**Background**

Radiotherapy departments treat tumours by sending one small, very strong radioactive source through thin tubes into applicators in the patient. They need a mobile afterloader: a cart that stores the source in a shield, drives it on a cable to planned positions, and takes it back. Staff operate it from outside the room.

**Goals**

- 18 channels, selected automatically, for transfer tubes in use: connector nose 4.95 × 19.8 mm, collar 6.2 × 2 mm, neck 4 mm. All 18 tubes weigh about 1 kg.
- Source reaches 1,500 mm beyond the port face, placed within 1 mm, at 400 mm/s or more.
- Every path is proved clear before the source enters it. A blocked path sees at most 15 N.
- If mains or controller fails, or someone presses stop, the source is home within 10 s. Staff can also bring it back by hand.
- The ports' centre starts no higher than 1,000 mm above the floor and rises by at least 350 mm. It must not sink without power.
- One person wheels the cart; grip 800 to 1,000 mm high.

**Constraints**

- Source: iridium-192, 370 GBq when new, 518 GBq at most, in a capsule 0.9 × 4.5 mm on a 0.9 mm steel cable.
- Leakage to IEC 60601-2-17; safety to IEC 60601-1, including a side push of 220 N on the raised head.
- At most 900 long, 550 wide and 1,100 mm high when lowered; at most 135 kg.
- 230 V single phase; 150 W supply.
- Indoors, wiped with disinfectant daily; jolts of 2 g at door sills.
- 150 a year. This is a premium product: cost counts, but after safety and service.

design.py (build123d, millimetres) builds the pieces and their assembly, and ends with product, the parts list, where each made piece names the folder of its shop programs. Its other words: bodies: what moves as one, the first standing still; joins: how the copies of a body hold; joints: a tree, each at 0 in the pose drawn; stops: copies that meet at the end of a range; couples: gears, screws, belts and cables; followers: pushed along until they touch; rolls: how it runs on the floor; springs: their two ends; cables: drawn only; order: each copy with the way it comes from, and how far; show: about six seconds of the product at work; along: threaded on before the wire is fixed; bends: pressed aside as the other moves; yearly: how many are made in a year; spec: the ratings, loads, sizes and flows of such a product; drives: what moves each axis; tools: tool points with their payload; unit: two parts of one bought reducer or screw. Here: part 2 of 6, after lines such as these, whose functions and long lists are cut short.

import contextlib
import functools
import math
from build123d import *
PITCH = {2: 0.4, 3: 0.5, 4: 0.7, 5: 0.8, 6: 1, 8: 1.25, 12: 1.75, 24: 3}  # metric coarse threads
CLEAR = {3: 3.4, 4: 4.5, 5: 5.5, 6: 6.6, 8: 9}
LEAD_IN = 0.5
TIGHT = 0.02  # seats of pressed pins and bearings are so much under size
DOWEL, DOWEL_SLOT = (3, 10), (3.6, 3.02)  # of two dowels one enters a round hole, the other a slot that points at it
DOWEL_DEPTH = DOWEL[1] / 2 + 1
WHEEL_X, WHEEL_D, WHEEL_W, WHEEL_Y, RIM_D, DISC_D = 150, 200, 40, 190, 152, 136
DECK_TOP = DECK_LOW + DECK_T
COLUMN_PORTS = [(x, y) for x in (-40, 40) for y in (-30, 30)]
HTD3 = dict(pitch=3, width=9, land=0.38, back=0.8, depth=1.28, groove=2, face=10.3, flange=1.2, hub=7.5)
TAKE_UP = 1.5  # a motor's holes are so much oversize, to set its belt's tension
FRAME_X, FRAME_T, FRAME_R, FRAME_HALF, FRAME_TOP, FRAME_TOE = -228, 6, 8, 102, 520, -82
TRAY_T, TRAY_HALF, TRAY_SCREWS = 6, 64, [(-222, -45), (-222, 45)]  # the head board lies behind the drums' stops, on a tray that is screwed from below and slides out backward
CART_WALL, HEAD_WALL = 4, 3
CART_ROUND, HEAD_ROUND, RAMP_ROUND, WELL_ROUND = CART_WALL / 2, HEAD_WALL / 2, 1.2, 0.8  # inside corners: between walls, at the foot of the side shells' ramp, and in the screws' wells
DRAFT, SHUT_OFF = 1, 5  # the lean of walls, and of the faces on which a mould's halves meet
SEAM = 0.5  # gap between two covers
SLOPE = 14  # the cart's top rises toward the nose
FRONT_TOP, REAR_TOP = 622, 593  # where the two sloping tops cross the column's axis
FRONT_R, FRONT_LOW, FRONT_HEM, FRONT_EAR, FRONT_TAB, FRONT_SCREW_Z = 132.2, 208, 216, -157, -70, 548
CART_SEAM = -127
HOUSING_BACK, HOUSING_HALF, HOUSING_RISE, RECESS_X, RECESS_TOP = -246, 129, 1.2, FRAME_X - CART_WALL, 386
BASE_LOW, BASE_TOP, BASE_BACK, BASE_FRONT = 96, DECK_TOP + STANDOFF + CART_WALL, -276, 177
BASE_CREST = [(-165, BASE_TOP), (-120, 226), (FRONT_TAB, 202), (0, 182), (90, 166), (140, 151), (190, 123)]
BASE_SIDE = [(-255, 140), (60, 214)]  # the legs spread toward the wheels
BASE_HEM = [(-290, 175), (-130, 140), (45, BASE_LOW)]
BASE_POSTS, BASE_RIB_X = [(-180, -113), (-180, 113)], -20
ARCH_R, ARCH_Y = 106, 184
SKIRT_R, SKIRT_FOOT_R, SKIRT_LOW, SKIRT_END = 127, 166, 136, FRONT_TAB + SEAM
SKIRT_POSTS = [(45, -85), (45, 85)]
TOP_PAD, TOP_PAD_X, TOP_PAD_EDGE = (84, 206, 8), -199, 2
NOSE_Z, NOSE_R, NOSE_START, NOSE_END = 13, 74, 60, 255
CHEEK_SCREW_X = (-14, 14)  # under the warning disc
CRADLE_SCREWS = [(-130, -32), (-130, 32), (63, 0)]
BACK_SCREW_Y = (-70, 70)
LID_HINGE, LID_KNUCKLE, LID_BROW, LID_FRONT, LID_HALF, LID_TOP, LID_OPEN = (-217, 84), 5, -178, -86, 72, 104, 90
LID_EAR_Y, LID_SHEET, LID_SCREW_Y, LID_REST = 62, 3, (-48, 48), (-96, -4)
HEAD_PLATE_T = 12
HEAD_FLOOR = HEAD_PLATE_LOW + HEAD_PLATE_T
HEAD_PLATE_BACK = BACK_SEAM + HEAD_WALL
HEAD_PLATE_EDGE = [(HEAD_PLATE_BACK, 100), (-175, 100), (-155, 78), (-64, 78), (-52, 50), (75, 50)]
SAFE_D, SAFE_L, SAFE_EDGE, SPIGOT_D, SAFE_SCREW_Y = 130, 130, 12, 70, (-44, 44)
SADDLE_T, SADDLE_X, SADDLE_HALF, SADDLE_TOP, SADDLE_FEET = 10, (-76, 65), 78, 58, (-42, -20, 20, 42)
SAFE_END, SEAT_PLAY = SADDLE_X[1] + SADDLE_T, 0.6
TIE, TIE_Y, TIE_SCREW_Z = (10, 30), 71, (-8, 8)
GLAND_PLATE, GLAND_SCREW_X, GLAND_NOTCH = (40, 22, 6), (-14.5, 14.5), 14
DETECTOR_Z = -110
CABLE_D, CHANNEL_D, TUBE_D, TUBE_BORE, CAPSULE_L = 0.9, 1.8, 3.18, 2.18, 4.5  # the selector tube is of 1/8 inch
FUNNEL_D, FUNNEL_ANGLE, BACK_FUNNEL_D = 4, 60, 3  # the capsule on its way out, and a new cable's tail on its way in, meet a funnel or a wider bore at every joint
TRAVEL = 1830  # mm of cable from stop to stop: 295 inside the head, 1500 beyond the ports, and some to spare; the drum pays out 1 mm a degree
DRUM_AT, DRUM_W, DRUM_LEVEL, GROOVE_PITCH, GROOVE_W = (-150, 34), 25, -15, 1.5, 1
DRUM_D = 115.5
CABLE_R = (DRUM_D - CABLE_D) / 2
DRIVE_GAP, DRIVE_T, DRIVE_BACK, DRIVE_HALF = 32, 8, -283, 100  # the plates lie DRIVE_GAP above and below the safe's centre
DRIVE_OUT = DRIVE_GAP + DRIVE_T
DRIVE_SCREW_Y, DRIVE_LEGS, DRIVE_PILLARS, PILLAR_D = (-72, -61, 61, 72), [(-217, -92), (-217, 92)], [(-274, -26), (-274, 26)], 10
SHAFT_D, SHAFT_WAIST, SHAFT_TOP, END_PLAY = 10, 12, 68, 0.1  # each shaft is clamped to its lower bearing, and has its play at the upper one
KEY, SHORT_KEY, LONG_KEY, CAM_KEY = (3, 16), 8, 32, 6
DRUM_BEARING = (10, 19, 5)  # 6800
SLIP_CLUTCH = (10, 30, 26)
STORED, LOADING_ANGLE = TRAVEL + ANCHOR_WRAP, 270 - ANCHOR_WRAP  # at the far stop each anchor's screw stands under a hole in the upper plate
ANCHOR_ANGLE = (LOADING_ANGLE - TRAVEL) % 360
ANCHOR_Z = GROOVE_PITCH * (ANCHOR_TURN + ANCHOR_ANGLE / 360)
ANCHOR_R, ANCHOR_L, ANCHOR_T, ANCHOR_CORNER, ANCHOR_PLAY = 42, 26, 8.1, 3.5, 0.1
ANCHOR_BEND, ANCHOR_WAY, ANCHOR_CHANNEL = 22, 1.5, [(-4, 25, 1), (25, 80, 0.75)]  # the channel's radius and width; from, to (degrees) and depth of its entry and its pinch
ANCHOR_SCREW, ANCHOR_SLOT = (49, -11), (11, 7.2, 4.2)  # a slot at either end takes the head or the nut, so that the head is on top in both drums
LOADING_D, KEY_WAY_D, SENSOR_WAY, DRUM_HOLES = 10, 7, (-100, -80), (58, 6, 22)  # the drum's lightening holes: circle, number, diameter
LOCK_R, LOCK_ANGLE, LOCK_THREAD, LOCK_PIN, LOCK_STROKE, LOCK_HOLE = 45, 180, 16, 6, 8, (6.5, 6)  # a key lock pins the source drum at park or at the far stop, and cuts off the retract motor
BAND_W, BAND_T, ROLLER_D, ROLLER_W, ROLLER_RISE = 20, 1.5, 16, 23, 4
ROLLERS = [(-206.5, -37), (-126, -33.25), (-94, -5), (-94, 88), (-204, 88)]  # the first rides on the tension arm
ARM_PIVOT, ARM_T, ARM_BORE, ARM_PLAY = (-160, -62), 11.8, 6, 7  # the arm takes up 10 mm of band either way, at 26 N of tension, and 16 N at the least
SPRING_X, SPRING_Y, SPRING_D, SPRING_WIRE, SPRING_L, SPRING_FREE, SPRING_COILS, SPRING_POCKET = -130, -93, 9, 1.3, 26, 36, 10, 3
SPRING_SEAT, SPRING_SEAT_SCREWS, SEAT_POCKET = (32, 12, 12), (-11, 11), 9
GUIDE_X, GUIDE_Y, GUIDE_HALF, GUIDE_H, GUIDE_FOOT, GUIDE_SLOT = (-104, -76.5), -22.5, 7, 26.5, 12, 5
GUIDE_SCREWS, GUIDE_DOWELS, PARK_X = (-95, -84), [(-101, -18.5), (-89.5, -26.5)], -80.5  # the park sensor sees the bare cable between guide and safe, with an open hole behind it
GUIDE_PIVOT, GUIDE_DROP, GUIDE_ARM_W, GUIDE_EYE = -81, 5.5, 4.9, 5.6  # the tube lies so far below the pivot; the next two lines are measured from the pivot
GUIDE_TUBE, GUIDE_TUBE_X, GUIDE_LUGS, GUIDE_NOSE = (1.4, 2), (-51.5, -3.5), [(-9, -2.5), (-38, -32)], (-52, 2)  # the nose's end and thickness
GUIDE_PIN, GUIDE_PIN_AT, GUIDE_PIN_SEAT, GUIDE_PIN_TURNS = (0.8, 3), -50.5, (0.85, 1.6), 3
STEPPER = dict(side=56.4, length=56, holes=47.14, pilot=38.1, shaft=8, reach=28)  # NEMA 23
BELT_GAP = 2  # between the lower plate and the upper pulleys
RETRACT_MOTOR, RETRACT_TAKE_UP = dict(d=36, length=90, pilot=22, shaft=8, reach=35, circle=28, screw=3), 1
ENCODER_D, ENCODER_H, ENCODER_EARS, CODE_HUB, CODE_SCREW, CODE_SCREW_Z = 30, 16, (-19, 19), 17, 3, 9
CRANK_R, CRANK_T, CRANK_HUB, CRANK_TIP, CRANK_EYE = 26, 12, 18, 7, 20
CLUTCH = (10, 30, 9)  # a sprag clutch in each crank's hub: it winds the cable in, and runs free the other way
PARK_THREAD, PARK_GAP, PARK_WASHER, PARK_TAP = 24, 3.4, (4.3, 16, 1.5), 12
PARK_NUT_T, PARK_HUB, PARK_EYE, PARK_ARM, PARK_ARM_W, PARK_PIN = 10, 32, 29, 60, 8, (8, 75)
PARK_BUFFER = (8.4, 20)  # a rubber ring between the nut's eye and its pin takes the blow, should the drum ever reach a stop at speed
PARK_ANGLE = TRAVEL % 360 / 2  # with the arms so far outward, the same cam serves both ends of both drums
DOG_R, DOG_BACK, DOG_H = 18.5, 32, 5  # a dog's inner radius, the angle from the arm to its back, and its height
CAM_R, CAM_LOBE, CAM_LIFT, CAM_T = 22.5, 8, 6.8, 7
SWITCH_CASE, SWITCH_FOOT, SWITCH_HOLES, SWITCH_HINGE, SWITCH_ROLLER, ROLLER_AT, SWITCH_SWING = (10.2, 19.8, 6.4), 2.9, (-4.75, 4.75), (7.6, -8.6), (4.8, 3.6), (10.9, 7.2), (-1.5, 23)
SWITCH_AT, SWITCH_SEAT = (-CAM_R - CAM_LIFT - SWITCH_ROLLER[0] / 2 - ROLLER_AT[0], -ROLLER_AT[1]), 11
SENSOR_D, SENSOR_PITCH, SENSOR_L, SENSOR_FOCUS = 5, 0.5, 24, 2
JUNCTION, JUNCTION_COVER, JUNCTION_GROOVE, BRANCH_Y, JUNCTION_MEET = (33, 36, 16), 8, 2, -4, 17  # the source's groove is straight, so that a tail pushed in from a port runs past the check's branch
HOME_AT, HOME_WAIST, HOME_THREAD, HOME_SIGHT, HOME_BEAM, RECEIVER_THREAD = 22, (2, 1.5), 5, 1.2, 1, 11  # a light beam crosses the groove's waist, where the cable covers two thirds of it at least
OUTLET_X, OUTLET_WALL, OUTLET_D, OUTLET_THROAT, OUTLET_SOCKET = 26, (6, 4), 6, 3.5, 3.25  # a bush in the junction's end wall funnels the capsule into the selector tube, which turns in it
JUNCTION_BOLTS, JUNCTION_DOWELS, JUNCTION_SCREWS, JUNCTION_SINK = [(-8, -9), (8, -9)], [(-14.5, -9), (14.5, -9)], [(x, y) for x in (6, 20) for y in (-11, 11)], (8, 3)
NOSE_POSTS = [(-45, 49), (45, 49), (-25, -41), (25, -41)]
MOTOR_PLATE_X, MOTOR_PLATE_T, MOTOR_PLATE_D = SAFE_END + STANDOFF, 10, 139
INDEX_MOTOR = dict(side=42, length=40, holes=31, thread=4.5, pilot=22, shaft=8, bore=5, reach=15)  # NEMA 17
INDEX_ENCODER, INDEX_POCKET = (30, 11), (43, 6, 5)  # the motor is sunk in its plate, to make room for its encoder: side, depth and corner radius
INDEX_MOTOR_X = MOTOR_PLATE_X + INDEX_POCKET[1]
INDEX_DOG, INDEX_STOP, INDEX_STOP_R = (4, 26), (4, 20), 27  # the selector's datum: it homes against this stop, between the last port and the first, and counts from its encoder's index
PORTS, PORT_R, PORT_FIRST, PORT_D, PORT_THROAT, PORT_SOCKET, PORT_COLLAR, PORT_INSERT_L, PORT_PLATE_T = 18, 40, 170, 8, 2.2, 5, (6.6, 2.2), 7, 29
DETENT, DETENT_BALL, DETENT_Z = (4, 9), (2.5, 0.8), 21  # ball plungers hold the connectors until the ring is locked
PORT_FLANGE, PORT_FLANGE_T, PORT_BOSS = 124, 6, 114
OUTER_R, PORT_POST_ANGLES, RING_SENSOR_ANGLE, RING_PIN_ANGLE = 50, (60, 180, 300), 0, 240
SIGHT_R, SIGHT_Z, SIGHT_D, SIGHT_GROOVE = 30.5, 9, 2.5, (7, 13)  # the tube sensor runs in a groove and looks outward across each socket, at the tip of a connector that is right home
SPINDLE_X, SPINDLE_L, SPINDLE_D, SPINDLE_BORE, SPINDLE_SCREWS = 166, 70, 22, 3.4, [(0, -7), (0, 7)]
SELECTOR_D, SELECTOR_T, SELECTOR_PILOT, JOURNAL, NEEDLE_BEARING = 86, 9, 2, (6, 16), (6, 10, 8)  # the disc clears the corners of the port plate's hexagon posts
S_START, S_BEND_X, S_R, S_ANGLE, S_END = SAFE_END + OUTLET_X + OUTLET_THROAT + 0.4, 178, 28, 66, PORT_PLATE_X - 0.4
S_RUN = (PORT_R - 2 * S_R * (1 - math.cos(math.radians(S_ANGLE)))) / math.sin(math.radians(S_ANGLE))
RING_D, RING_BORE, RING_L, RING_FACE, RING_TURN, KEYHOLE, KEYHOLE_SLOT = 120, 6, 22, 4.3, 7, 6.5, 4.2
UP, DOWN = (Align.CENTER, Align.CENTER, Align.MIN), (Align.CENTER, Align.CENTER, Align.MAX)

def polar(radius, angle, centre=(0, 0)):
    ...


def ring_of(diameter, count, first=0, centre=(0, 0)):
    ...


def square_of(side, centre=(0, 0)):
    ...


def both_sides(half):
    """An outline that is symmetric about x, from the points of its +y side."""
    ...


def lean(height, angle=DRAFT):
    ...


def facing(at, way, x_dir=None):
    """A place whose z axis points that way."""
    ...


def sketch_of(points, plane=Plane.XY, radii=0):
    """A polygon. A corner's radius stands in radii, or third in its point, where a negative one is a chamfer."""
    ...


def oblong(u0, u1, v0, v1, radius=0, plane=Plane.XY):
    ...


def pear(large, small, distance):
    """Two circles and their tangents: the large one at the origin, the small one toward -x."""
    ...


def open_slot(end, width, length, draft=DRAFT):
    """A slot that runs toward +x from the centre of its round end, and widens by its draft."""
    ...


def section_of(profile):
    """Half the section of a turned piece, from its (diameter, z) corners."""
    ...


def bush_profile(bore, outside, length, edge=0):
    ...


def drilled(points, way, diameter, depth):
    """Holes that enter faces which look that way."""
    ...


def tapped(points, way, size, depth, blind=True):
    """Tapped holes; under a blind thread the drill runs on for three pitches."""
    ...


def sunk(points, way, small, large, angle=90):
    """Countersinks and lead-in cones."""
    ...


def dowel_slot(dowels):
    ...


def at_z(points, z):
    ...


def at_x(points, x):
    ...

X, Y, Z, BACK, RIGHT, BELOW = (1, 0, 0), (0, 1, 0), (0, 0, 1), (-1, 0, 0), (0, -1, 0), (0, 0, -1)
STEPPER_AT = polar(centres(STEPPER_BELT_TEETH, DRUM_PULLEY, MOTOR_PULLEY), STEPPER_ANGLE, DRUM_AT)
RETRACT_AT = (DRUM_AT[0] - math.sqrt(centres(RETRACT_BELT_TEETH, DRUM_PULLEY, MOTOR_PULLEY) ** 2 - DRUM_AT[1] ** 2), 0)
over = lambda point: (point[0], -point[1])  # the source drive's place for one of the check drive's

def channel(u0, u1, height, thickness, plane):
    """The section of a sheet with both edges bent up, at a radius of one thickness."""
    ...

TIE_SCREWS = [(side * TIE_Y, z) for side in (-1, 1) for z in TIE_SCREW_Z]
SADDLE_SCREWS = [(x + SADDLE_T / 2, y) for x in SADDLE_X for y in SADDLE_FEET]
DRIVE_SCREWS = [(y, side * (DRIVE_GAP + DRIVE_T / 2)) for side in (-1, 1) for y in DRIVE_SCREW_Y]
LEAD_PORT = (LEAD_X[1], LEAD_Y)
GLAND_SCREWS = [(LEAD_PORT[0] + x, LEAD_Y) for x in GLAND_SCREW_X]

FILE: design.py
def make_head_plate():
    t = HEAD_PLATE_T
    with BuildPart() as plate:
        extrude(sketch_of(both_sides(HEAD_PLATE_EDGE), radii=[3, 10, 10, 10, 10, 3, 3, 10, 10, 10, 10, 3]), t)
        drilled(at_z(COLUMN_PORTS, t), Z, CLEAR[8], t)
        drilled(at_z(SADDLE_SCREWS, t), Z, CLEAR[5], t)
        drilled(at_z(DRIVE_LEGS, t), Z, CLEAR[6], t)
        extrude(Location(LEAD_PORT, 90) * open_slot((0, 0), GLAND_NOTCH, 40, 0), t, mode=Mode.SUBTRACT)
        tapped(at_z(CRADLE_SCREWS + GLAND_SCREWS, t), Z, 4, t, blind=False)
        drilled(at_z(TRAY_SCREWS, t), Z, CLEAR[4], t)
        tapped([(HEAD_PLATE_BACK, y, t / 2) for y in BACK_SCREW_Y], BACK, 4, 12)
    return plate.part


def make_gland_plate():
    """It stays on the lead, with its gland."""
    length, width, t = GLAND_PLATE
    with BuildPart() as plate:
        extrude(oblong(-length / 2, length / 2, -width / 2, width / 2, 4), t)
        drilled([(0, 0, t)], Z, 12, t)  # M12 x 1.5
        drilled([(x, 0, t) for x in GLAND_SCREW_X], Z, CLEAR[4], t)
    return plate.part


def saddle(foot):
    """A plate across the head, drawn in y and z, with a seat for the safe's spigot; foot: its half width on the head plate."""
    r = (SPIGOT_D + SEAT_PLAY) / 2
    rise = SEAT_PLAY / 2  # the spigot lies on the seat's floor
    side = [(foot, HEAD_FLOOR), *([(foot, -52, 8), (SADDLE_HALF, -30, 8)] if foot < SADDLE_HALF else []), (SADDLE_HALF, SADDLE_TOP, 14), (r, SADDLE_TOP, 3)]
    with BuildPart() as plate:
        extrude(sketch_of([*side, (r, rise), (-r, rise), *[(-p[0], *p[1:]) for p in side[::-1]]], Plane.YZ), SADDLE_T)
        drilled([(SADDLE_T, 0, rise)], X, 2 * r, SADDLE_T)
        drilled(at_x(TIE_SCREWS, SADDLE_T), X, CLEAR[5], SADDLE_T)
        tapped([(SADDLE_T / 2, y, HEAD_FLOOR) for y in SADDLE_FEET], BELOW, 5, 15)
    return plate.part


def make_rear_saddle():
    with BuildPart() as plate:
        add(saddle(SADDLE_HALF))
        drilled(at_x(DRIVE_SCREWS, SADDLE_T), X, CLEAR[4], SADDLE_T)
        drilled([(SADDLE_T, 0, -88)], X, 25, SADDLE_T)  # the indexer's harness passes under the safe
    return plate.part


def make_front_saddle():
    with BuildPart() as plate:
        add(saddle(HEAD_PLATE_EDGE[-1][1]))
        drilled([(SADDLE_T, y, 0) for y in SAFE_SCREW_Y], X, CLEAR[8], SADDLE_T)
        drilled([(SADDLE_T, 0, -56)], X, 25, SADDLE_T)
        tapped(at_x([*NOSE_POSTS, (0, DETECTOR_Z)], SADDLE_T), X, 6, SADDLE_T, blind=False)
    return plate.part


TIE_X = (SADDLE_X[0] + SADDLE_T, SADDLE_X[1])


def make_tie_bar():
    with BuildPart() as bar:
        extrude(oblong(*TIE_X, -TIE[1] / 2, TIE[1] / 2), TIE[0] / 2, both=True)
        tapped([(x, 0, TIE[0] / 2) for x in CHEEK_SCREW_X], Z, 4, TIE[0], blind=False)
        for x, way in zip(TIE_X, (BACK, X)):
            tapped([(x, y, 0) for y in TIE_SCREW_Z], way, 5, 12)
    return bar.part


# ---------------------------------------------------------------- cable drives

BEARING_SEAT, CLUTCH_SEAT, DOWEL_SEAT = DRUM_BEARING[1] - TIGHT, CLUTCH[1] - 3 * TIGHT, DOWEL[0] - TIGHT  # the clutch's seat carries the crank's torque, also when warm
SEAT_AT = (SPRING_X, SPRING_Y + SEAT_POCKET - SPRING_SEAT[1] / 2)
SEAT_SCREWS = [(SEAT_AT[0] + x, SEAT_AT[1]) for x in SPRING_SEAT_SCREWS]
GUIDE_BOLTS = [(x, GUIDE_Y) for x in GUIDE_SCREWS]
LOADING_AT = polar(ANCHOR_SCREW[1], LOADING_ANGLE + 90, polar(ANCHOR_SCREW[0], LOADING_ANGLE, DRUM_AT))
LOCK_AT, RETRACT_RECESS = polar(LOCK_R, LOCK_ANGLE, DRUM_AT), (RETRACT_MOTOR["pilot"] + RETRACT_TAKE_UP, 2.5)
STEPPER_SCREWS = square_of(STEPPER["holes"], STEPPER_AT) + square_of(STEPPER["holes"], over(STEPPER_AT))
RETRACT_SCREWS = ring_of(RETRACT_MOTOR["circle"], 4, 45, RETRACT_AT)
ENCODER_SCREWS = [(DRUM_AT[0], side * DRUM_AT[1] + y) for side in (-1, 1) for y in ENCODER_EARS]
LID_SCREWS = [(LID_HINGE[0] + 2, y) for y in LID_SCREW_Y]


def drive_plate(outline):
    """What both plates have, drawn with the inner face up: seats for both shafts, and the holes of one drive."""
    t = DRIVE_T
    with BuildPart() as plate:
        extrude(outline, t)
        shafts = at_z([DRUM_AT, over(DRUM_AT)], t)
        drilled(shafts, Z, DRUM_BEARING[1] - 3, t)
        drilled(shafts, Z, BEARING_SEAT, DRUM_BEARING[2])
        sunk(shafts, Z, BEARING_SEAT, BEARING_SEAT + 0.8)
        drilled(at_z(ROLLERS[:1], t), Z, 5 + 2 * ARM_PLAY, t)
        tapped(at_z([*ROLLERS[1:], ARM_PIVOT], t), Z, 5, t, blind=False)
        tapped(at_z(SEAT_SCREWS, t), Z, 4, t, blind=False)
        drilled(at_z(GUIDE_BOLTS, t), Z, CLEAR[4], t)
        drilled(at_z(DRIVE_PILLARS, t), Z, CLEAR[5], t)
        drilled(at_z(GUIDE_DOWELS, t), Z, DOWEL_SEAT, t)
        drilled([(*SENSOR_WAY, t)], Z, 16, t)  # for the park sensor's cable
        tapped([(SADDLE_X[0], y, t / 2) for y in DRIVE_SCREW_Y], X, 4, 10)
    return plate.part


def make_lower_drive_plate():
    t = DRIVE_T
    with BuildPart() as plate:
        add(drive_plate(sketch_of(both_sides([(DRIVE_BACK, DRIVE_HALF), (SADDLE_X[0], DRIVE_HALF)]), radii=[8, 3, 3, 8])))
        drilled(at_z([STEPPER_AT, over(STEPPER_AT)], t), Z, STEPPER["pilot"] + TAKE_UP, t)
        drilled(at_z([RETRACT_AT], t), Z, RETRACT_MOTOR["shaft"] + 6, t)
        drilled(at_z([RETRACT_AT], t), Z, *RETRACT_RECESS)
        drilled(at_z(RETRACT_SCREWS, t), Z, RETRACT_MOTOR["screw"] + RETRACT_TAKE_UP, t)
        drilled([(-270, 0, t)], Z, 14, t)  # for the motors' cables
        tapped(at_z(STEPPER_SCREWS, t), Z, 4, t, blind=False)
        tapped(at_z(DRIVE_LEGS, t), Z, 6, t, blind=False)
        drilled(at_z([PARK_PIN_AT, over(PARK_PIN_AT)], t), Z, PARK_PIN[0] - 1.5 * TIGHT, t)
    return plate.part


def make_upper_drive_plate():
    t, slot, prong = DRIVE_T, RETRACT_MOTOR["d"] / 2 + 1, 33
    half = [(RETRACT_AT[0] + slot, slot, 10), (DRIVE_BACK, slot, 3), (DRIVE_BACK, prong, 3), (HEAD_PLATE_BACK, prong, 7), (HEAD_PLATE_BACK, DRIVE_HALF, 3), (SADDLE_X[0], DRIVE_HALF, 3)]
    with BuildPart() as plate:
        add(drive_plate(sketch_of([*[(x, -y, r) for x, y, r in half], *half[::-1]])))
        drilled(at_z([at for at in STEPPER_SCREWS if at[0] > STEPPER_AT[0]], t), Z, KEY_WAY_D, t)  # a key reaches the steppers' front screws
        drilled(at_z([LOADING_AT, over(LOADING_AT)], t), Z, LOADING_D, t)  # from under the lid a long key reaches the anchors of both drums
        drilled(at_z([LOCK_AT], t), Z, LOCK_THREAD, t)  # M16 x 1
        tapped(at_z(ENCODER_SCREWS, t), Z, 3, t, blind=False)
        tapped(at_z(LID_SCREWS, t), Z, 4, t, blind=False)
        tapped(at_z([over(LID_REST)], t), Z, 6, t, blind=False)
        tapped([(HEAD_PLATE_BACK, y, t / 2) for y in BACK_SCREW_Y], BACK, 4, 12)
    return plate.part


PILLAR, PILLAR_THREAD = bush_profile(0, PILLAR_D, 2 * DRIVE_GAP, LEAD_IN), 10
DRUM_LEVELS = {"check": DRUM_LEVEL, "source": DRUM_LEVEL + END_PLAY}
DRUM_HUB = DRIVE_GAP + DRUM_LEVEL - DRUM_W / 2  # reaches down to the bearing's inner ring
DRUM = [(SHAFT_D, -DRUM_HUB), (SHAFT_D + 2.8, -DRUM_HUB), (SHAFT_D + 2.8, 2 - DRUM_HUB), (24, 2 - DRUM_HUB), (24, 0), (DRUM_D, 0, -1.2), (DRUM_D, DRUM_W, -1.2), (SHAFT_D, DRUM_W, -0.3)]
ANCHOR_CENTRE = (DRUM_D / 2 - CABLE_D + ANCHOR_WAY / 2 - ANCHOR_BEND, 0)  # the channel's inner wall runs on from the groove's floor
KEY_DEPTH, KEYWAY_TO = 1.8, 6.4  # keyways to DIN 6885
PULLEY_W = HTD3["face"] + 2 * HTD3["flange"]
PULLEY_TOPS = [-DRIVE_OUT - BELT_GAP - k * PULLEY_W for k in range(2)]  # the steppers' belts run above the retract motor's
PULLEY_SPACER, CRANK_Z = (10.2, 13), DRIVE_OUT + ENCODER_H + 1
PARK_PIN_AT, PARK_RATIO = polar(PARK_ARM, PARK_ANGLE, DRUM_AT), PITCH[PARK_THREAD] / 360
PARK_L = PARK_NUT_T + 2 * PARK_GAP + TRAVEL * PARK_RATIO
PARK_TOP = PULLEY_TOPS[0] - SLIP_CLUTCH[2] - CAM_T
PARK_LOW = PARK_TOP - PARK_L
SHAFT_FOOT = PARK_LOW - CAM_T + 0.5  # short of the lower cam's face, so that the washer bears on the cam
SHAFT_WAISTS = {"check": (DRUM_LEVELS["check"] + DRUM_W / 2, DRIVE_GAP - END_PLAY), "source": (-DRIVE_GAP, -DRUM_LEVELS["source"] - DRUM_W / 2)}
DRUM_KEYS, CRANK_KEY_Z, LONG_KEY_Z, CAM_KEY_Z = {"check": DRUM_LEVEL, "source": -DRUM_LEVEL}, CRANK_Z + CLUTCH[2] / 2, PARK_TOP + LONG_KEY / 2, SHAFT_FOOT + CAM_KEY / 2


def make_drive_pillar():
    with BuildPart() as pillar:
        revolve(section_of(PILLAR), Axis.Z)
        tapped([(0, 0, 0)], BELOW, 5, PILLAR_THREAD)
        tapped([(0, 0, 2 * DRIVE_GAP)], Z, 5, PILLAR_THREAD)
    return pillar.part


def keyway():
    """The room of a hub's keyway."""
    return Pos(KEYWAY_TO / 2, 0, 0) * Box(KEYWAY_TO, KEY[0], 3 * DRUM_W, mode=Mode.PRIVATE)


def make_drum():
    """It is the scale that the source's place is measured by: in aluminium it grows much as the steel cable does."""
    with BuildPart(mode=Mode.PRIVATE) as turn:  # one turn of the cable's groove
        with BuildLine():
            Helix(GROOVE_PITCH, GROOVE_PITCH, DRUM_D / 2)
        sweep(oblong(DRUM_D / 2 - CABLE_D, DRUM_D / 2 + 0.5, -GROOVE_W / 2, GROOVE_W / 2, plane=Plane.XZ), is_frenet=True)
    with BuildPart() as drum:
        revolve(section_of(DRUM), Axis.Z)
        for k in range(-1, math.ceil(DRUM_W / GROOVE_PITCH) + 1):
            add(turn.part.moved(Location((0, 0, k * GROOVE_PITCH), (0, 0, 0))), mode=Mode.SUBTRACT)
        add(keyway(), mode=Mode.SUBTRACT)
        drilled(at_z(ring_of(*DRUM_HOLES[:2], 30), DRUM_W), Z, DRUM_HOLES[2], DRUM_W)
        drilled([(*polar(LOCK_R, LOCK_ANGLE - turned), 0) for turned in (0, TRAVEL)], BELOW, *LOCK_HOLE)
        anchor = Rot(0, 0, ANCHOR_ANGLE)
        extrude(anchor * anchor_pocket(), ANCHOR_T, mode=Mode.SUBTRACT)
        extrude(anchor * Pos(0, 0, DRUM_W) * anchor_slot(), -ANCHOR_SLOT[2], mode=Mode.SUBTRACT)
        with Locations(anchor):
            drilled([(*ANCHOR_SCREW, DRUM_W)], Z, CLEAR[4], DRUM_W)
    return drum.part


def anchor_pocket(play=0):
    """Drawn about the drum's axis, with the anchor on x."""
    return oblong(ANCHOR_R + play, DRUM_D / 2 + 2 * ANCHOR_CORNER, play - ANCHOR_L, -play, ANCHOR_CORNER)


def anchor_slot():
    with BuildSketch(mode=Mode.PRIVATE) as slot:
        with Locations(ANCHOR_SCREW):
            SlotOverall(*ANCHOR_SLOT[:2], rotation=90)
    return slot.sketch


def make_anchor_clamp():
    """One turn of its screw opens it enough to take the tail, and too little to lose it."""
    with BuildPart() as clamp:
        extrude(anchor_pocket(ANCHOR_PLAY), ANCHOR_T)
        Cylinder(DRUM_D / 2 - ANCHOR_PLAY, ANCHOR_T, align=UP, mode=Mode.INTERSECT)
        for start, stop, depth in ANCHOR_CHANNEL:
            with BuildSketch(Plane.XY.offset(ANCHOR_T)):
                with Locations(ANCHOR_CENTRE):
                    SlotArc(Edge.make_circle(ANCHOR_BEND, start_angle=-stop, end_angle=-start), ANCHOR_WAY)
            extrude(amount=-depth, mode=Mode.SUBTRACT)
        extrude(anchor_slot(), ANCHOR_SLOT[2], mode=Mode.SUBTRACT)
        drilled([(*ANCHOR_SCREW, ANCHOR_T)], Z, CLEAR[4], ANCHOR_T)
    return clamp.part


def shaft_profile(name):
    low, high = SHAFT_WAISTS[name]
    return [(0, SHAFT_FOOT), (SHAFT_D, SHAFT_FOOT, -LEAD_IN), (SHAFT_D, low), (SHAFT_WAIST, low), (SHAFT_WAIST, high), (SHAFT_D, high), (SHAFT_D, SHAFT_TOP, -LEAD_IN), (0, SHAFT_TOP)]


def shaft_keyways(name):
    """Middle and length. The long key drives slip clutch and upper cam; the lower cam's keyway runs out at the foot."""
    return [(CRANK_KEY_Z, SHORT_KEY), (DRUM_KEYS[name], KEY[1]), (LONG_KEY_Z, LONG_KEY), (CAM_KEY_Z, CAM_KEY + KEY[0])]


def drum_shaft(name):
    with BuildPart() as shaft:
        revolve(section_of(shaft_profile(name)), Axis.Z)
        with BuildSketch(Plane.YZ.offset(SHAFT_D / 2 - KEY_DEPTH)):
            for z, length in shaft_keyways(name):
                with Locations((0, z)):
                    SlotOverall(length, KEY[0], rotation=90)
        extrude(amount=KEY[0], mode=Mode.SUBTRACT)
        tapped([(0, 0, SHAFT_FOOT)], BELOW, 4, PARK_TAP)
    return shaft.part


def make_drum_shaft():
    return drum_shaft("source")


def make_check_shaft():
    return drum_shaft("check")


PARK_CHAMFER = 2
PARK_SCREW = [(SHAFT_D, 0, -LEAD_IN), (PARK_THREAD, 0, -PARK_CHAMFER), (PARK_THREAD, PARK_L, -PARK_CHAMFER), (SHAFT_D, PARK_L, -LEAD_IN)]
SWITCH_SCREWS = [(SWITCH_AT[0], SWITCH_AT[1] + y) for y in SWITCH_HOLES]


def make_park_screw():
    with BuildPart() as screw:
        revolve(section_of(PARK_SCREW), Axis.Z)
    return screw.part


def make_park_nut():
    with BuildPart() as nut:
        with BuildSketch() as outline:
            Circle(PARK_HUB / 2)
            Rectangle(PARK_ARM, PARK_ARM_W, align=(Align.MAX, Align.CENTER))
            with Locations((-PARK_ARM, 0)):
                Circle(PARK_EYE / 2)
                Rectangle(PARK_ARM + SWITCH_AT[0] + SWITCH_SEAT / 2, PARK_EYE / 2, align=(Align.MIN, Align.MAX))
            fillet(outline.vertices().filter_by(lambda v: abs(v.Y) > 1 and v.X > 1 - PARK_ARM), 3.2)
        extrude(amount=PARK_NUT_T)
        tapped([(0, 0, PARK_NUT_T)], Z, PARK_THREAD, PARK_NUT_T, blind=False)
        tapped(at_z(SWITCH_SCREWS, PARK_NUT_T), Z, 2, PARK_NUT_T, blind=False)
        drilled([(-PARK_ARM, 0, PARK_NUT_T)], Z, PARK_BUFFER[1], PARK_NUT_T)
    return nut.part


def make_park_buffer():
    """It is loose on the pin, which only keeps the nut from turning; the thread guides it."""
    with BuildPart() as buffer:
        revolve(section_of(bush_profile(PARK_BUFFER[0], PARK_BUFFER[1] - 0.1, PARK_NUT_T)), Axis.Z)
    return buffer.part


def make_park_cam():
    """The lobe lies under the nut's arm when the dog's face meets the arm's side."""
    side, beyond = -PARK_ARM_W / 2, CAM_R + 5
    with BuildPart() as cam:
        extrude(Rot(0, 0, 180 - PARK_ANGLE) * pear(CAM_R, CAM_LOBE, CAM_R + CAM_LIFT - CAM_LOBE), CAM_T)
        with BuildSketch(Plane.XY.offset(CAM_T).rotated((0, 0, -PARK_ANGLE))):
            add(sketch_of([(math.sqrt(DOG_R**2 - side**2), side), (beyond, side), polar(beyond, -DOG_BACK), polar(DOG_R, -DOG_BACK)]))
            Circle(CAM_R, mode=Mode.INTERSECT)
        extrude(amount=DOG_H)
        drilled([(0, 0, CAM_T)], Z, SHAFT_D, CAM_T)
        sunk([(0, 0, CAM_T)], Z, SHAFT_D, SHAFT_D + 2 * LEAD_IN)
        sunk([(0, 0, 0)], BELOW, SHAFT_D, SHAFT_D + 2 * LEAD_IN)
        add(keyway(), mode=Mode.SUBTRACT)
    return cam.part


ARM_TIP = (ROLLERS[0][0] - ARM_PIVOT[0], ROLLERS[0][1] - ARM_PIVOT[1])
ARM_TAIL, ARM_BACK = SPRING_X - ARM_PIVOT[0], SPRING_Y + SPRING_L - SPRING_POCKET - ARM_PIVOT[1]
ARM_STEP, SPRING_Z = -7, SPRING_SEAT[2] / 2  # beyond the step the arm passes under the band


def make_tension_arm():
    with BuildPart() as arm:
        with BuildSketch():
            with Locations((ARM_TIP[0] / 2, ARM_TIP[1] / 2)):
                SlotCenterToCenter(math.hypot(*ARM_TIP), -2 * ARM_BACK, rotation=math.degrees(math.atan2(ARM_TIP[1], ARM_TIP[0])))
            with Locations(((ARM_TAIL + 8) / 2, 0)):
                Rectangle(ARM_TAIL + 8, -2 * ARM_BACK)
        extrude(amount=ARM_T)
        fillet(arm.edges().filter_by(Axis.Z).filter_by(lambda e: 0 < e.center().X < ARM_TAIL and e.center().Y > 0), 6)
        with Locations((ARM_STEP, 0, ROLLER_RISE)):
            Box(100, 100, ARM_T, align=(Align.MAX, Align.CENTER, Align.MIN), mode=Mode.SUBTRACT)
        drilled([(0, 0, ARM_T)], Z, ARM_BORE, ARM_T)
        tapped([(*ARM_TIP, ROLLER_RISE)], Z, 5, ROLLER_RISE, blind=False)
        drilled([(ARM_TAIL, ARM_BACK, SPRING_Z)], RIGHT, SPRING_D + 0.5, SPRING_POCKET)
    return arm.part

def make_spring_seat():
    with BuildPart() as seat:
        Box(*SPRING_SEAT, align=UP)
        drilled([(x, 0, SPRING_SEAT[2]) for x in SPRING_SEAT_SCREWS], Z, CLEAR[4], SPRING_SEAT[2])
        drilled([(0, SPRING_SEAT[1] / 2, SPRING_Z)], Y, SPRING_D + 0.5, SEAT_POCKET)
    return seat.part


def make_tension_spring():
    with BuildPart() as spring:
        revolve(section_of(bush_profile(SPRING_D - 2 * SPRING_WIRE, SPRING_D, SPRING_L)), Axis.Z)
    return spring.part


GUIDE_Z = DRIVE_GAP + DRUM_LEVEL
GUIDE_SIDE, GUIDE_PIN_RISE, GUIDE_TUBE_L = GUIDE_Y - GUIDE_HALF, GUIDE_PIN_TURNS * GROOVE_PITCH - GUIDE_DROP, GUIDE_TUBE_X[1] - GUIDE_TUBE_X[0]
GUIDE_TUBE_SEAT, GUIDE_TUBE_MOUTH, GUIDE_BORE = GUIDE_TUBE[1] + 0.05, GUIDE_TUBE[1] - 0.1, DOWEL[0] + 0.05


def exit_level(name, paid=0):
    """Where the cable leaves its drum."""
    return DRUM_LEVELS[name] - DRUM_W / 2 + ANCHOR_Z + GROOVE_PITCH * (STORED - paid) / 360


def guide_tilt(name, paid=0):
    """The degrees by which the groove lifts the guide's nose."""
    beyond = math.degrees(math.asin((GUIDE_PIVOT + GUIDE_PIN_AT - DRUM_AT[0]) / CABLE_R))
    groove = exit_level(name, paid) + GROOVE_PITCH * (GUIDE_PIN_TURNS + beyond / 360) - DRUM_LEVEL - GUIDE_DROP
    return math.degrees(math.asin(groove / math.hypot(GUIDE_PIN_AT, GUIDE_PIN_RISE)) - math.atan2(GUIDE_PIN_RISE, -GUIDE_PIN_AT))


def make_guide_block():
    """Drawn where it stands on its plate. It ends outside the saddle, out of the way of the safe that is lowered in."""
    with BuildPart() as block:
        extrude(oblong(*GUIDE_X, GUIDE_SIDE, GUIDE_Y + GUIDE_HALF), GUIDE_H)
        extrude(oblong(*GUIDE_X, GUIDE_Y - GUIDE_SLOT / 2, GUIDE_Y + GUIDE_SLOT / 2, plane=Plane.XY.offset(GUIDE_FOOT)), GUIDE_H, mode=Mode.SUBTRACT)
        drilled([(PARK_X, GUIDE_SIDE, GUIDE_Z)], RIGHT, SENSOR_D, 2 * GUIDE_HALF)  # M5 x 0.5
        drilled([(GUIDE_PIVOT, GUIDE_SIDE, GUIDE_Z + GUIDE_DROP)], RIGHT, DOWEL_SEAT, 2 * GUIDE_HALF)
        tapped(at_z(GUIDE_BOLTS, 0), BELOW, 4, 9)
        drilled(at_z(GUIDE_DOWELS[:1], 0), BELOW, DOWEL[0], DOWEL_DEPTH)
        extrude(dowel_slot(GUIDE_DOWELS), DOWEL_DEPTH, mode=Mode.SUBTRACT)
    return block.part


def guide_arm_outline():
    """About its pivot, with y upward: a beam with two lugs for the tube."""
    r, low, inside = GUIDE_EYE / 2, -GUIDE_DROP - GUIDE_ARM_W / 2, 1.6
    lugs = [corner for back, front in GUIDE_LUGS for corner in ((front, -r, inside), (front, low), (back, low), (back, -r, inside))]
    return sketch_of([(GUIDE_NOSE[0], -r), (GUIDE_NOSE[0], 2 * GUIDE_PIN_RISE + r), (-r, r), (r, r, r - 0.3), (r, -r, r - 0.3), *lugs])


def make_guide_arm():
    """Its funnel takes a new cable's tail from the safe."""
    (end, thick), front = GUIDE_NOSE, (GUIDE_LUGS[0][1], -GUIDE_DROP, 0)
    with BuildPart() as arm:
        extrude(guide_arm_outline(), GUIDE_ARM_W / 2, both=True)
        for side in (-1, 1):
            extrude(oblong(end, GUIDE_LUGS[1][0], -GUIDE_DROP, GUIDE_EYE, plane=Plane.XY.offset(side * thick / 2)), side * GUIDE_ARM_W, mode=Mode.SUBTRACT)
        drilled([(0, 0, GUIDE_ARM_W / 2)], Z, GUIDE_BORE, GUIDE_ARM_W)
        drilled([front], X, GUIDE_TUBE_SEAT, -end)
        drilled([(0, -GUIDE_DROP, 0)], X, FUNNEL_D, -front[0])
        sunk([front], X, GUIDE_TUBE_SEAT, FUNNEL_D)
        drilled([(GUIDE_PIN_AT, GUIDE_PIN_RISE, -thick / 2)], BELOW, *GUIDE_PIN_SEAT)
    return arm.part


def make_guide_tube():
    with BuildPart() as tube:
        revolve(section_of(bush_profile(*GUIDE_TUBE, GUIDE_TUBE_L)), Axis.Z)
        sunk([(0, 0, GUIDE_TUBE_L)], Z, GUIDE_TUBE[0], GUIDE_TUBE_MOUTH)
        sunk([(0, 0, 0)], BELOW, GUIDE_TUBE[0], GUIDE_TUBE_MOUTH)
    return tube.part


def make_crank():
    with BuildPart() as crank:
        extrude(pear(CRANK_HUB, CRANK_TIP, CRANK_R), CRANK_T)
        drilled([(0, 0, CRANK_T)], Z, CRANK_EYE, CRANK_T)
        drilled([(0, 0, 0)], BELOW, CLUTCH_SEAT, CLUTCH[2])
        sunk([(0, 0, 0)], BELOW, CLUTCH_SEAT, CLUTCH_SEAT + 0.8)
        drilled([(-CRANK_R, 0, CRANK_T)], Z, CLEAR[4], CRANK_T)
    return crank.part


LID_EAR_H, LID_EAR_RIM, LID_BRACKET_W = LID_HINGE[1] - DRIVE_OUT, 4, 12


def make_lid_bracket():
    with BuildPart() as bracket:
        extrude(channel(-LID_EAR_Y, LID_EAR_Y, LID_EAR_H + LID_EAR_RIM, LID_SHEET, Plane.YZ.offset(-LID_EAR_RIM)), LID_BRACKET_W)
        drilled([(0, LID_EAR_Y, LID_EAR_H)], Y, 3.2, 2 * LID_EAR_Y)
        drilled([(x - LID_HINGE[0], y, LID_SHEET) for x, y in LID_SCREWS], Z, CLEAR[4], LID_SHEET)
    return bracket.part


# ---------------------------------------------------------------- junction and indexer; the round pieces' z runs along the nose, their x points down

JUNCTION_WAYS = [[(-1, 0), (JUNCTION_MEET, 0)], [(-1, BRANCH_Y), (1, BRANCH_Y), (JUNCTION_MEET, 0)]]
WAIST_WALL = [(JUNCTION_MEET, JUNCTION_GROOVE / 2), *[(HOME_AT + side * HOME_WAIST[0] / 2, HOME_WAIST[1] / 2) for side in (-1, 1)], (OUTLET_X, JUNCTION_GROOVE / 2)]
JUNCTION_FACE = JUNCTION_GROOVE / 2  # the cover lies so far above the nose's axis
OUTLET_L, FUNNEL_L = JUNCTION[0] - OUTLET_X, (FUNNEL_D - CHANNEL_D) / 2 / math.tan(math.radians(FUNNEL_ANGLE / 2))
BACK_FUNNEL_L = (BACK_FUNNEL_D - CHANNEL_D) / 2 / math.tan(math.radians(FUNNEL_ANGLE / 2))
OUTLET = [(CHANNEL_D, FUNNEL_L), (FUNNEL_D, 0), (OUTLET_D + 0.03, 0, -0.3), (OUTLET_D + 0.03, OUTLET_L, -0.3), (OUTLET_SOCKET, OUTLET_L, -LEAD_IN), (OUTLET_SOCKET, OUTLET_THROAT), (BACK_FUNNEL_D, OUTLET_THROAT),
          (CHANNEL_D, OUTLET_THROAT - BACK_FUNNEL_L)]
PORT_ANGLES = [PORT_FIRST + 360 * k / PORTS for k in range(PORTS)]
INDEX_STOP_AT = polar(INDEX_STOP_R, PORT_FIRST + 180 - 180 / PORTS)
INDEX_OVER = 180 / PORTS - math.degrees(math.asin((INDEX_DOG[0] + INDEX_STOP[0]) / 2 / INDEX_STOP_R))  # from an end port to the stop
INDEX_RANGE = (-180 - INDEX_OVER, 180 - 360 / PORTS + INDEX_OVER)
PORT_POSTS = [polar(OUTER_R, angle) for angle in PORT_POST_ANGLES]
NOSE_POST_HOLES = [(NOSE_Z - z, y) for y, z in NOSE_POSTS]
MOTOR_PLATE = bush_profile(INDEX_MOTOR["pilot"], MOTOR_PLATE_D, MOTOR_PLATE_T, LEAD_IN)
SPINDLE_SOCKET = INDEX_MOTOR_X + INDEX_MOTOR["reach"] - SPINDLE_X + 1
SPINDLE = [(INDEX_MOTOR["shaft"], 0, -0.3), (SPINDLE_D - 0.03, 0, -LEAD_IN), (SPINDLE_D - 0.03, SPINDLE_L, -LEAD_IN), (SPINDLE_BORE, SPINDLE_L), (SPINDLE_BORE, SPINDLE_SOCKET), (INDEX_MOTOR["shaft"], SPINDLE_SOCKET)]
SPINDLE_SLOT = (4, SPINDLE_SOCKET + 4)  # width, and the centre of its round end
JOURNAL_SEAT, NEEDLE_SEAT, STOP_PIN_SEAT = JOURNAL[0] - 1.5 * TIGHT, NEEDLE_BEARING[1] - TIGHT, 4 - TIGHT
SELECTOR = [(JOURNAL_SEAT, SELECTOR_PILOT), (SPINDLE_D, SELECTOR_PILOT), (SPINDLE_D, 0, -LEAD_IN), (SELECTOR_D, 0, -LEAD_IN), (SELECTOR_D, SELECTOR_T, -LEAD_IN), (JOURNAL_SEAT, SELECTOR_T, -0.3)]
PORT_PLATE = [(0, NEEDLE_BEARING[2] + 1), (NEEDLE_SEAT, NEEDLE_BEARING[2] + 1), (NEEDLE_SEAT, 0, -LEAD_IN), (PORT_FLANGE, 0, -LEAD_IN), (PORT_FLANGE, PORT_FLANGE_T, -LEAD_IN), (PORT_BOSS - 0.2, PORT_FLANGE_T),
              (PORT_BOSS - 0.2, PORT_PLATE_T, -1), (0, PORT_PLATE_T)]
PORT_INSERT = [(PORT_THROAT, 1.2), (PORT_THROAT + 2.4, 0), (PORT_D + 0.03, 0, -0.3), (PORT_D + 0.03, PORT_INSERT_L, -LEAD_IN), (PORT_THROAT, PORT_INSERT_L, -0.3)]
RING = [(RING_BORE, 0), (PORT_BOSS, 0), (PORT_BOSS, RING_FACE - RING_L, -LEAD_IN), (RING_D, RING_FACE - RING_L, -LEAD_IN), (RING_D, RING_FACE, 2), (RING_BORE, RING_FACE)]


def make_junction():
    with BuildPart() as block:
        with Locations((0, 0, JUNCTION_FACE)):
            Box(*JUNCTION, align=(Align.MIN, Align.CENTER, Align.MAX))
        with Locations((JUNCTION[0], 0, JUNCTION_FACE)):
            Box(OUTLET_WALL[0], JUNCTION[1], OUTLET_WALL[1], align=(Align.MAX, Align.CENTER, Align.MIN))
        for way in JUNCTION_WAYS:
            for a, b in zip(way, way[1:]):
                with BuildSketch(Plane.XY.offset(JUNCTION_FACE)):
                    SlotCenterPoint(((a[0] + b[0]) / 2, (a[1] + b[1]) / 2), b, JUNCTION_GROOVE)
                extrude(amount=-JUNCTION_GROOVE, mode=Mode.SUBTRACT)
        extrude(sketch_of(both_sides(WAIST_WALL), Plane.XY.offset(JUNCTION_FACE)), -JUNCTION_GROOVE, mode=Mode.SUBTRACT)
        under = [(HOME_AT, 0, JUNCTION_FACE - JUNCTION[2])]
        drilled(under, BELOW, SENSOR_D, RECEIVER_THREAD)  # M5 x 0.5
        drilled(under, BELOW, SENSOR_D - SENSOR_PITCH, RECEIVER_THREAD + 3 * SENSOR_PITCH)
        drilled(under, BELOW, HOME_BEAM, JUNCTION[2])
        drilled([(JUNCTION[0], 0, 0)], X, OUTLET_D, OUTLET_L)
        drilled(at_x(JUNCTION_BOLTS, JUNCTION[0]), X, CLEAR[4], JUNCTION[0])
        drilled(at_x(JUNCTION_BOLTS, JUNCTION[0]), X, *JUNCTION_SINK)
        drilled(at_x(JUNCTION_DOWELS, 0), BACK, DOWEL_SEAT, DOWEL_DEPTH)
        tapped(at_z(JUNCTION_SCREWS, JUNCTION_FACE), Z, 3, 5)
    return block.part


def make_junction_cover():
    top = [(HOME_AT, 0, JUNCTION_COVER)]
    with BuildPart() as cover:
        Box(OUTLET_X - 0.2, JUNCTION[1], JUNCTION_COVER, align=(Align.MIN, Align.CENTER, Align.MIN))
        drilled(at_z(JUNCTION_SCREWS, JUNCTION_COVER), Z, CLEAR[3], JUNCTION_COVER)
        drilled(top, Z, SENSOR_D, HOME_THREAD)  # M5 x 0.5
        drilled(top, Z, SENSOR_D - SENSOR_PITCH, HOME_THREAD + 3 * SENSOR_PITCH)
        drilled(top, Z, HOME_SIGHT, JUNCTION_COVER)  # too small for the capsule to catch in
    return cover.part


def make_outlet_bush():
    with BuildPart() as bush:
        revolve(section_of(OUTLET), Axis.Z)
    return bush.part


def index_pocket():
    half = INDEX_POCKET[0] / 2
    return oblong(-half, half, -half, half, INDEX_POCKET[2])


def make_motor_plate():
    t = MOTOR_PLATE_T
    with BuildPart() as plate:
        revolve(section_of(MOTOR_PLATE), Axis.Z)
        extrude(index_pocket(), INDEX_POCKET[1], mode=Mode.SUBTRACT)
        sunk([(0, 0, INDEX_POCKET[1])], BELOW, INDEX_MOTOR["pilot"], INDEX_MOTOR["pilot"] + 2 * LEAD_IN)
        drilled(at_z(square_of(INDEX_MOTOR["holes"]), t), Z, CLEAR[3], t)
        drilled(at_z(NOSE_POST_HOLES, t), Z, CLEAR[6], t)
        drilled([(44, 0, t)], Z, 16, t)  # for the sensors' cables
        drilled(at_z([INDEX_STOP_AT], t), Z, STOP_PIN_SEAT, t)
        tapped(at_z(PORT_POSTS, t), Z, 6, t, blind=False)
        tapped([(MOTOR_PLATE_D / 2, 0, t / 2)], X, 4, 9)
    return plate.part


def make_selector_spindle():
    with BuildPart() as spindle:
        revolve(section_of(SPINDLE), Axis.Z)
        with BuildSketch(Plane.YZ):
            SlotCenterPoint((0, SPINDLE_L), (0, SPINDLE_SLOT[1]), SPINDLE_SLOT[0])
        extrude(amount=SPINDLE_D, mode=Mode.SUBTRACT)
        tapped([(-SPINDLE_D / 2, 0, SPINDLE_SOCKET / 2)], BACK, 4, SPINDLE_D / 2, blind=False)
        drilled([(SPINDLE_D / 2, 0, SPINDLE_SOCKET / 2)], X, STOP_PIN_SEAT, SPINDLE_D / 2)
        tapped(at_z(SPINDLE_SCREWS, SPINDLE_L), Z, 3, 8)
    return spindle.part


def make_selector_disc():
    t = SELECTOR_T
    with BuildPart() as disc:
        revolve(section_of(SELECTOR), Axis.Z)
        drilled([(PORT_R, 0, t)], Z, 3.2, t)
        drilled([(SIGHT_R, 0, t)], Z, SENSOR_D, t)  # M5 x 0.5
        drilled(at_z(SPINDLE_SCREWS, t), Z, CLEAR[3], t)
        drilled(at_z(SPINDLE_SCREWS, t), Z, 6, 3.5)
        drilled(at_z(ring_of(54, 5, 72 - 12)[:4], t), Z, 20, t)  # lightening holes
    return disc.part


SELECTOR_MOUTHS, TUBE_MOUTH = [((0, 0, 0), BELOW), ((PORT_R, 0, S_END - S_START), Z)], 2.9


def make_selector_tube():
    with BuildPart() as tube:
        with BuildLine(Plane.XZ):
            inlet = Line((0, 0), (0, S_BEND_X - S_START))
            first = JernArc(inlet @ 1, inlet % 1, S_R, -S_ANGLE)
            run = Line(first @ 1, first @ 1 + (first % 1) * S_RUN)
            second = JernArc(run @ 1, run % 1, S_R, S_ANGLE)
            Line(second @ 1, (PORT_R, S_END - S_START))
        with BuildSketch():
            Circle(TUBE_D / 2)
            Circle(TUBE_BORE / 2, mode=Mode.SUBTRACT)
        sweep()
        for at, way in SELECTOR_MOUTHS:
            sunk([at], way, TUBE_BORE, TUBE_MOUTH)
    return tube.part


def make_port_plate():
    t = PORT_PLATE_T
    with BuildPart() as plate:
        revolve(section_of(PORT_PLATE), Axis.Z)
        revolve(section_of(bush_profile(2 * SIGHT_R - SIGHT_GROOVE[0], 2 * SIGHT_R + SIGHT_GROOVE[0], SIGHT_GROOVE[1])), Axis.Z, mode=Mode.SUBTRACT)
        with PolarLocations(PORT_R, PORTS, PORT_FIRST):
            drilled([(0, 0, 0)], BELOW, PORT_D, PORT_INSERT_L)
            drilled([(0, 0, t)], Z, PORT_SOCKET, t)
            drilled([(0, 0, t)], Z, *PORT_COLLAR)  # the connector's collar lies here, behind the lock ring
            drilled([(PORT_BOSS / 2 - PORT_R, 0, SIGHT_Z)], X, SIGHT_D, PORT_BOSS / 2 - SIGHT_R)
            tapped([(PORT_BOSS / 2 - PORT_R, 0, DETENT_Z)], X, DETENT[0], PORT_BOSS / 2 - PORT_R, blind=False)
        drilled(at_z(PORT_POSTS, t), Z, CLEAR[6], t)
        drilled(at_z(PORT_POSTS, t), Z, 11, t - 10)
        drilled([(*polar(OUTER_R, RING_SENSOR_ANGLE), t)], Z, SENSOR_D, 12)  # M5 x 0.5
        drilled([(*polar(OUTER_R, RING_SENSOR_ANGLE), 0)], BELOW, 6, t - 12)
        drilled([(*polar(OUTER_R, RING_PIN_ANGLE), t)], Z, STOP_PIN_SEAT, 9)
        tapped([(0, 0, t)], Z, 5, 10)
    return plate.part


def make_port_insert():
    with BuildPart() as insert:
        revolve(section_of(PORT_INSERT), Axis.Z)
    return insert.part


def make_lock_ring():
    """Drawn open. Turned by hand, its keyholes close behind the collars of all the transfer tubes."""
    with BuildPart() as ring:
        revolve(section_of(RING), Axis.Z)
        drilled([(*polar(PORT_R, angle), RING_FACE) for angle in PORT_ANGLES], Z, KEYHOLE, RING_FACE)
        with BuildSketch():
            for radius, angle, width in [(OUTER_R, RING_PIN_ANGLE, 4.1), *[(PORT_R, angle, KEYHOLE_SLOT) for angle in PORT_ANGLES]]:
                SlotArc(Edge.make_circle(radius, start_angle=angle - RING_TURN, end_angle=angle), width)
        extrude(amount=RING_FACE, mode=Mode.SUBTRACT)
        drilled([(*polar(OUTER_R, RING_SENSOR_ANGLE), RING_FACE)], Z, 4, RING_FACE)  # the ring sensor looks through this until the ring is locked
    return ring.part


# ---------------------------------------------------------------- covers: each is its skin less the same skin a wall further in; screw holes are drilled after moulding


def inset(sketch, wall):
    return offset(sketch, -wall, kind=Kind.INTERSECTION, mode=Mode.PRIVATE) if wall else sketch


def sloped(height):
    """The cart's sloping plane that crosses the column's axis at this height."""
    return Plane(Location((0, 0, height), (0, -SLOPE, 0)))


def drawn(sketch, depth, draft=DRAFT, edge=0):
    """A sketch drawn along its normal with draft, its far edge rounded."""
    way = sketch.faces()[0].normal_at()
    with BuildPart(mode=Mode.PRIVATE) as block:
        extrude(sketch, depth, taper=draft)
        if edge > 0:
            fillet(block.faces().sort_by(Axis((0, 0, 0), way))[-1].edges(), edge)
    return block.part


def rounded(block, edges, radius):
    return block.solid().fillet(radius, edges)


def across(points, half, radii=0):
    """A side outline (x, z) carried across the product to both sides."""
    return extrude(sketch_of(points, Plane.XZ, radii), half, both=True, mode=Mode.PRIVATE)


def d_plan(back, radius, corner, height):
    """The cart's plan: straight sides and a round front."""
    with BuildSketch() as plan:
        with BuildLine():
            FilletPolyline((0, radius), (back, radius), (back, -radius), (0, -radius), radius=corner)
            ThreePointArc((0, -radius), (radius, 0), (0, radius))
        make_face()
    return Plane.XY.offset(height) * plan.sketch


def well(mouth, way, depth, wall):
    """A sunk seat for an M4 screw. With a wall, it is the post that stands round it inside the cover."""
    d, floor = 9 + 1.2 * wall, -depth - wall
    return facing(mouth, way) * turned([(0, floor), (d, floor, WELL_ROUND), (d + 2 * lean(5 - floor), 5), (0, 5)])


def wells(skin, mouths, way, depth, wall):
    """Sinks wells into a skin, and rounds their floors, or the roots of their posts."""
    add([well(mouth, way, depth, wall) for mouth in mouths], mode=Mode.SUBTRACT)
    if wall:
        fillet(skin.edges(Select.NEW), HEAD_ROUND)


def under_crest(drop=0):
    """All that lies under the base cover's top, or under a face so far below it."""
    crest = [(x, z - drop) for x, z in BASE_CREST]
    with BuildSketch(Plane.XZ) as side:
        with BuildLine():
            Spline(*crest, tangents=[(1, 0), (1, -0.65)])
            Polyline(crest[-1], (crest[-1][0], 0), (BASE_BACK - 30, 0), (BASE_BACK - 30, crest[0][1]), crest[0])
        make_face()
    return extrude(side.sketch, 250, both=True, mode=Mode.PRIVATE)


@functools.cache
def base_skin(wall=0):
    (x0, y0), (x1, y1) = BASE_SIDE
    plan = sketch_of([(BASE_BACK - 8, 0), (x0, -y0), (x1, -y1), (BASE_FRONT, -y1), (BASE_FRONT, y1), (x1, y1), (x0, y0)], radii=[300, 50, 200, 20, 20, 200, 50])
    with BuildPart(mode=Mode.PRIVATE) as skin:
        extrude(Plane.XY.offset(BASE_LOW) * inset(plan, wall), BASE_TOP - BASE_LOW + 10, taper=2)
        add(under_crest(wall), mode=Mode.INTERSECT)
        fillet([e for e in skin.edges() if e.bounding_box().min.Z > BASE_LOW + 1 and abs(e.center().Y) + abs(e.center().X - BASE_CREST[0][0]) > 1], 12 - wall)
    return skin.part


def under_base_hem():
    beyond = BASE_BACK - 100
    return across([(beyond, BASE_HEM[0][1]), *BASE_HEM, (BASE_HEM[-1][0], 0), (beyond, 0)], 300)


def wheel_arch(side):
    return Location((WHEEL_X, side * ARCH_Y, BASE_LOW), (-side * (90 + 2 * DRAFT), 0, 0)) * Solid.make_cylinder(ARCH_R, 100)


def make_base_cover(holes=True):
    with BuildPart() as cover:
        add(base_skin())
        add(base_skin(CART_WALL), mode=Mode.SUBTRACT)
        add(under_base_hem(), mode=Mode.SUBTRACT)
        for side in (-1, 1):
            add(wheel_arch(side), mode=Mode.SUBTRACT)
        opening = [(FRAME_X - 1, FRAME_HALF + 4, 6), (-150, FRAME_HALF + 4, 20), (-125, 121, 20), (60, 121, 40), (118, 45, 40)]
        extrude(sketch_of([*[(x, -y, r) for x, y, r in opening], *opening[::-1]], Plane.XY.offset(140)), 110, taper=0.6, mode=Mode.SUBTRACT)
        for side in (-1, 1):  # ribs that stand on the deck
            rib = loft([oblong(BASE_RIB_X - half, BASE_RIB_X + half, side * 150 - grow * side, side * 220, plane=Plane.XY.offset(z)) for half, grow, z in ((1, 0, DECK_TOP), (1.6, 2, 200))], mode=Mode.PRIVATE)
            add(rib & base_skin(CART_WALL / 2))
        if holes:
            drilled(at_z(BASE_POSTS, BASE_TOP), Z, CLEAR[6], CART_WALL + 1)
    return cover.part


@functools.cache
def skirt_skin(wall=0):
    flare = math.degrees(math.atan2(SKIRT_FOOT_R - SKIRT_R, FRONT_HEM - SKIRT_LOW))
    thick = wall / math.cos(math.radians(flare))
    with BuildPart(mode=Mode.PRIVATE) as skin:
        extrude(d_plan(-160, SKIRT_FOOT_R - thick, 60, SKIRT_LOW), FRONT_HEM - SKIRT_LOW + 1, taper=flare)
        extrude(d_plan(-110, SKIRT_R - wall, 10, FRONT_HEM - 6), BASE_TOP - wall - FRONT_HEM + 6, taper=DRAFT)
        fillet(skin.faces().sort_by(Axis.Z)[-1].edges(), CART_ROUND + CART_WALL - wall)
        add(across([(-200, FRONT_HEM), (SKIRT_END, FRONT_HEM), (SKIRT_END + lean(30, SHUT_OFF), FRONT_HEM + 30), (-200, FRONT_HEM + 30)], 250), mode=Mode.SUBTRACT)  # its ends lean behind the front cover
    return skin.part


def make_skirt(holes=True):
    with BuildPart() as skirt:
        add(skirt_skin())
        add(skirt_skin(CART_WALL), mode=Mode.SUBTRACT)
        add(under_crest(-SEAM), mode=Mode.SUBTRACT)
        add(across([(FRONT_TAB + 2, 0), (SKIRT_END, FRONT_HEM), (-200, 240), (-200, 0)], 250), mode=Mode.SUBTRACT)
        extrude(sketch_of(both_sides([(-100, 118), (14, 118), (14, 63), (82, 63)]), Plane.XY.offset(BASE_TOP - CART_WALL - 1), 10), CART_WALL + 2, taper=DRAFT, mode=Mode.SUBTRACT)
        if holes:
            drilled(at_z(SKIRT_POSTS, BASE_TOP), Z, CLEAR[6], CART_WALL)
    return skirt.part


@functools.cache
def front_skin(wall=0):
    with BuildPart(mode=Mode.PRIVATE) as skin:
        extrude(d_plan(FRONT_EAR + wall, FRONT_R - wall, 28 - wall, FRONT_LOW), 480, taper=DRAFT)
        split(bisect_by=sloped(FRONT_TOP).offset(-wall), keep=Keep.BOTTOM)
        fillet(skin.faces().sort_by(Axis.Z)[-1].edges(), 13 - wall)
    return skin.part


def behind_cart_seam():
    eave = lambda x: (x, REAR_TOP + 1 + lean(x, SLOPE))
    return across([eave(-200), eave(CART_SEAM), (CART_SEAM + 4, 0), (-200, 0)], 200)


def under_front_hem():
    return across([(FRONT_TAB - 2, 190), (FRONT_TAB, FRONT_HEM), (200, FRONT_HEM), (200, 190)], 200)


def make_front_cover(holes=True):
    with BuildPart() as cover:
        add(front_skin())
        add(front_skin(CART_WALL), mode=Mode.SUBTRACT)
        add(behind_cart_seam(), mode=Mode.SUBTRACT)
        add(under_crest(-SEAM), mode=Mode.SUBTRACT)
        add(under_front_hem(), mode=Mode.SUBTRACT)
        extrude(oblong(-81, 81, -59, 59, 22, Plane.XY.offset(580)), 80, taper=DRAFT, mode=Mode.SUBTRACT)
        if holes:
            drilled([(FRONT_R, 0, FRONT_SCREW_Z)], X, CLEAR[6], 15)
    return cover.part


@functools.cache
def housing_skin(wall=0):
    front, back, recess, low = CART_SEAM - SEAM, HOUSING_BACK + wall, RECESS_X + wall, BASE_TOP + SEAM
    half = HOUSING_HALF - wall
    plan = sketch_of([(front + 30, half + 1), (back - 6, half - 4), (back - 6, 4 - half), (front + 30, -1 - half)], Plane.XY.offset(low - 10), [0, 22 - wall, 22 - wall, 0])
    with BuildPart(mode=Mode.PRIVATE) as skin:
        extrude(plan, 360, taper=DRAFT)
        split(bisect_by=sloped(REAR_TOP).offset(-wall), keep=Keep.BOTTOM)
        fillet(skin.faces().sort_by(Axis.Z)[-1].edges().sort_by(Axis.X)[:-1], 7 - wall)
        add(across([(front, low - wall), (recess, low + HOUSING_RISE - wall), (recess, RECESS_TOP + wall / 2, CART_ROUND + wall), (back, RECESS_TOP + 14 + wall / 2, 8 - wall), (back, 600), (front, 600)], 200), mode=Mode.INTERSECT)
        fillet(skin.faces().sort_by(Axis.X)[0].edges().sort_by(Axis.Z)[-1], CART_ROUND + CART_WALL - wall)  # it runs on down both rear corners
    return skin.part


TOP_PAD_AT = sloped(REAR_TOP).location * Location((TOP_PAD_X / math.cos(math.radians(SLOPE)), 0, 0))
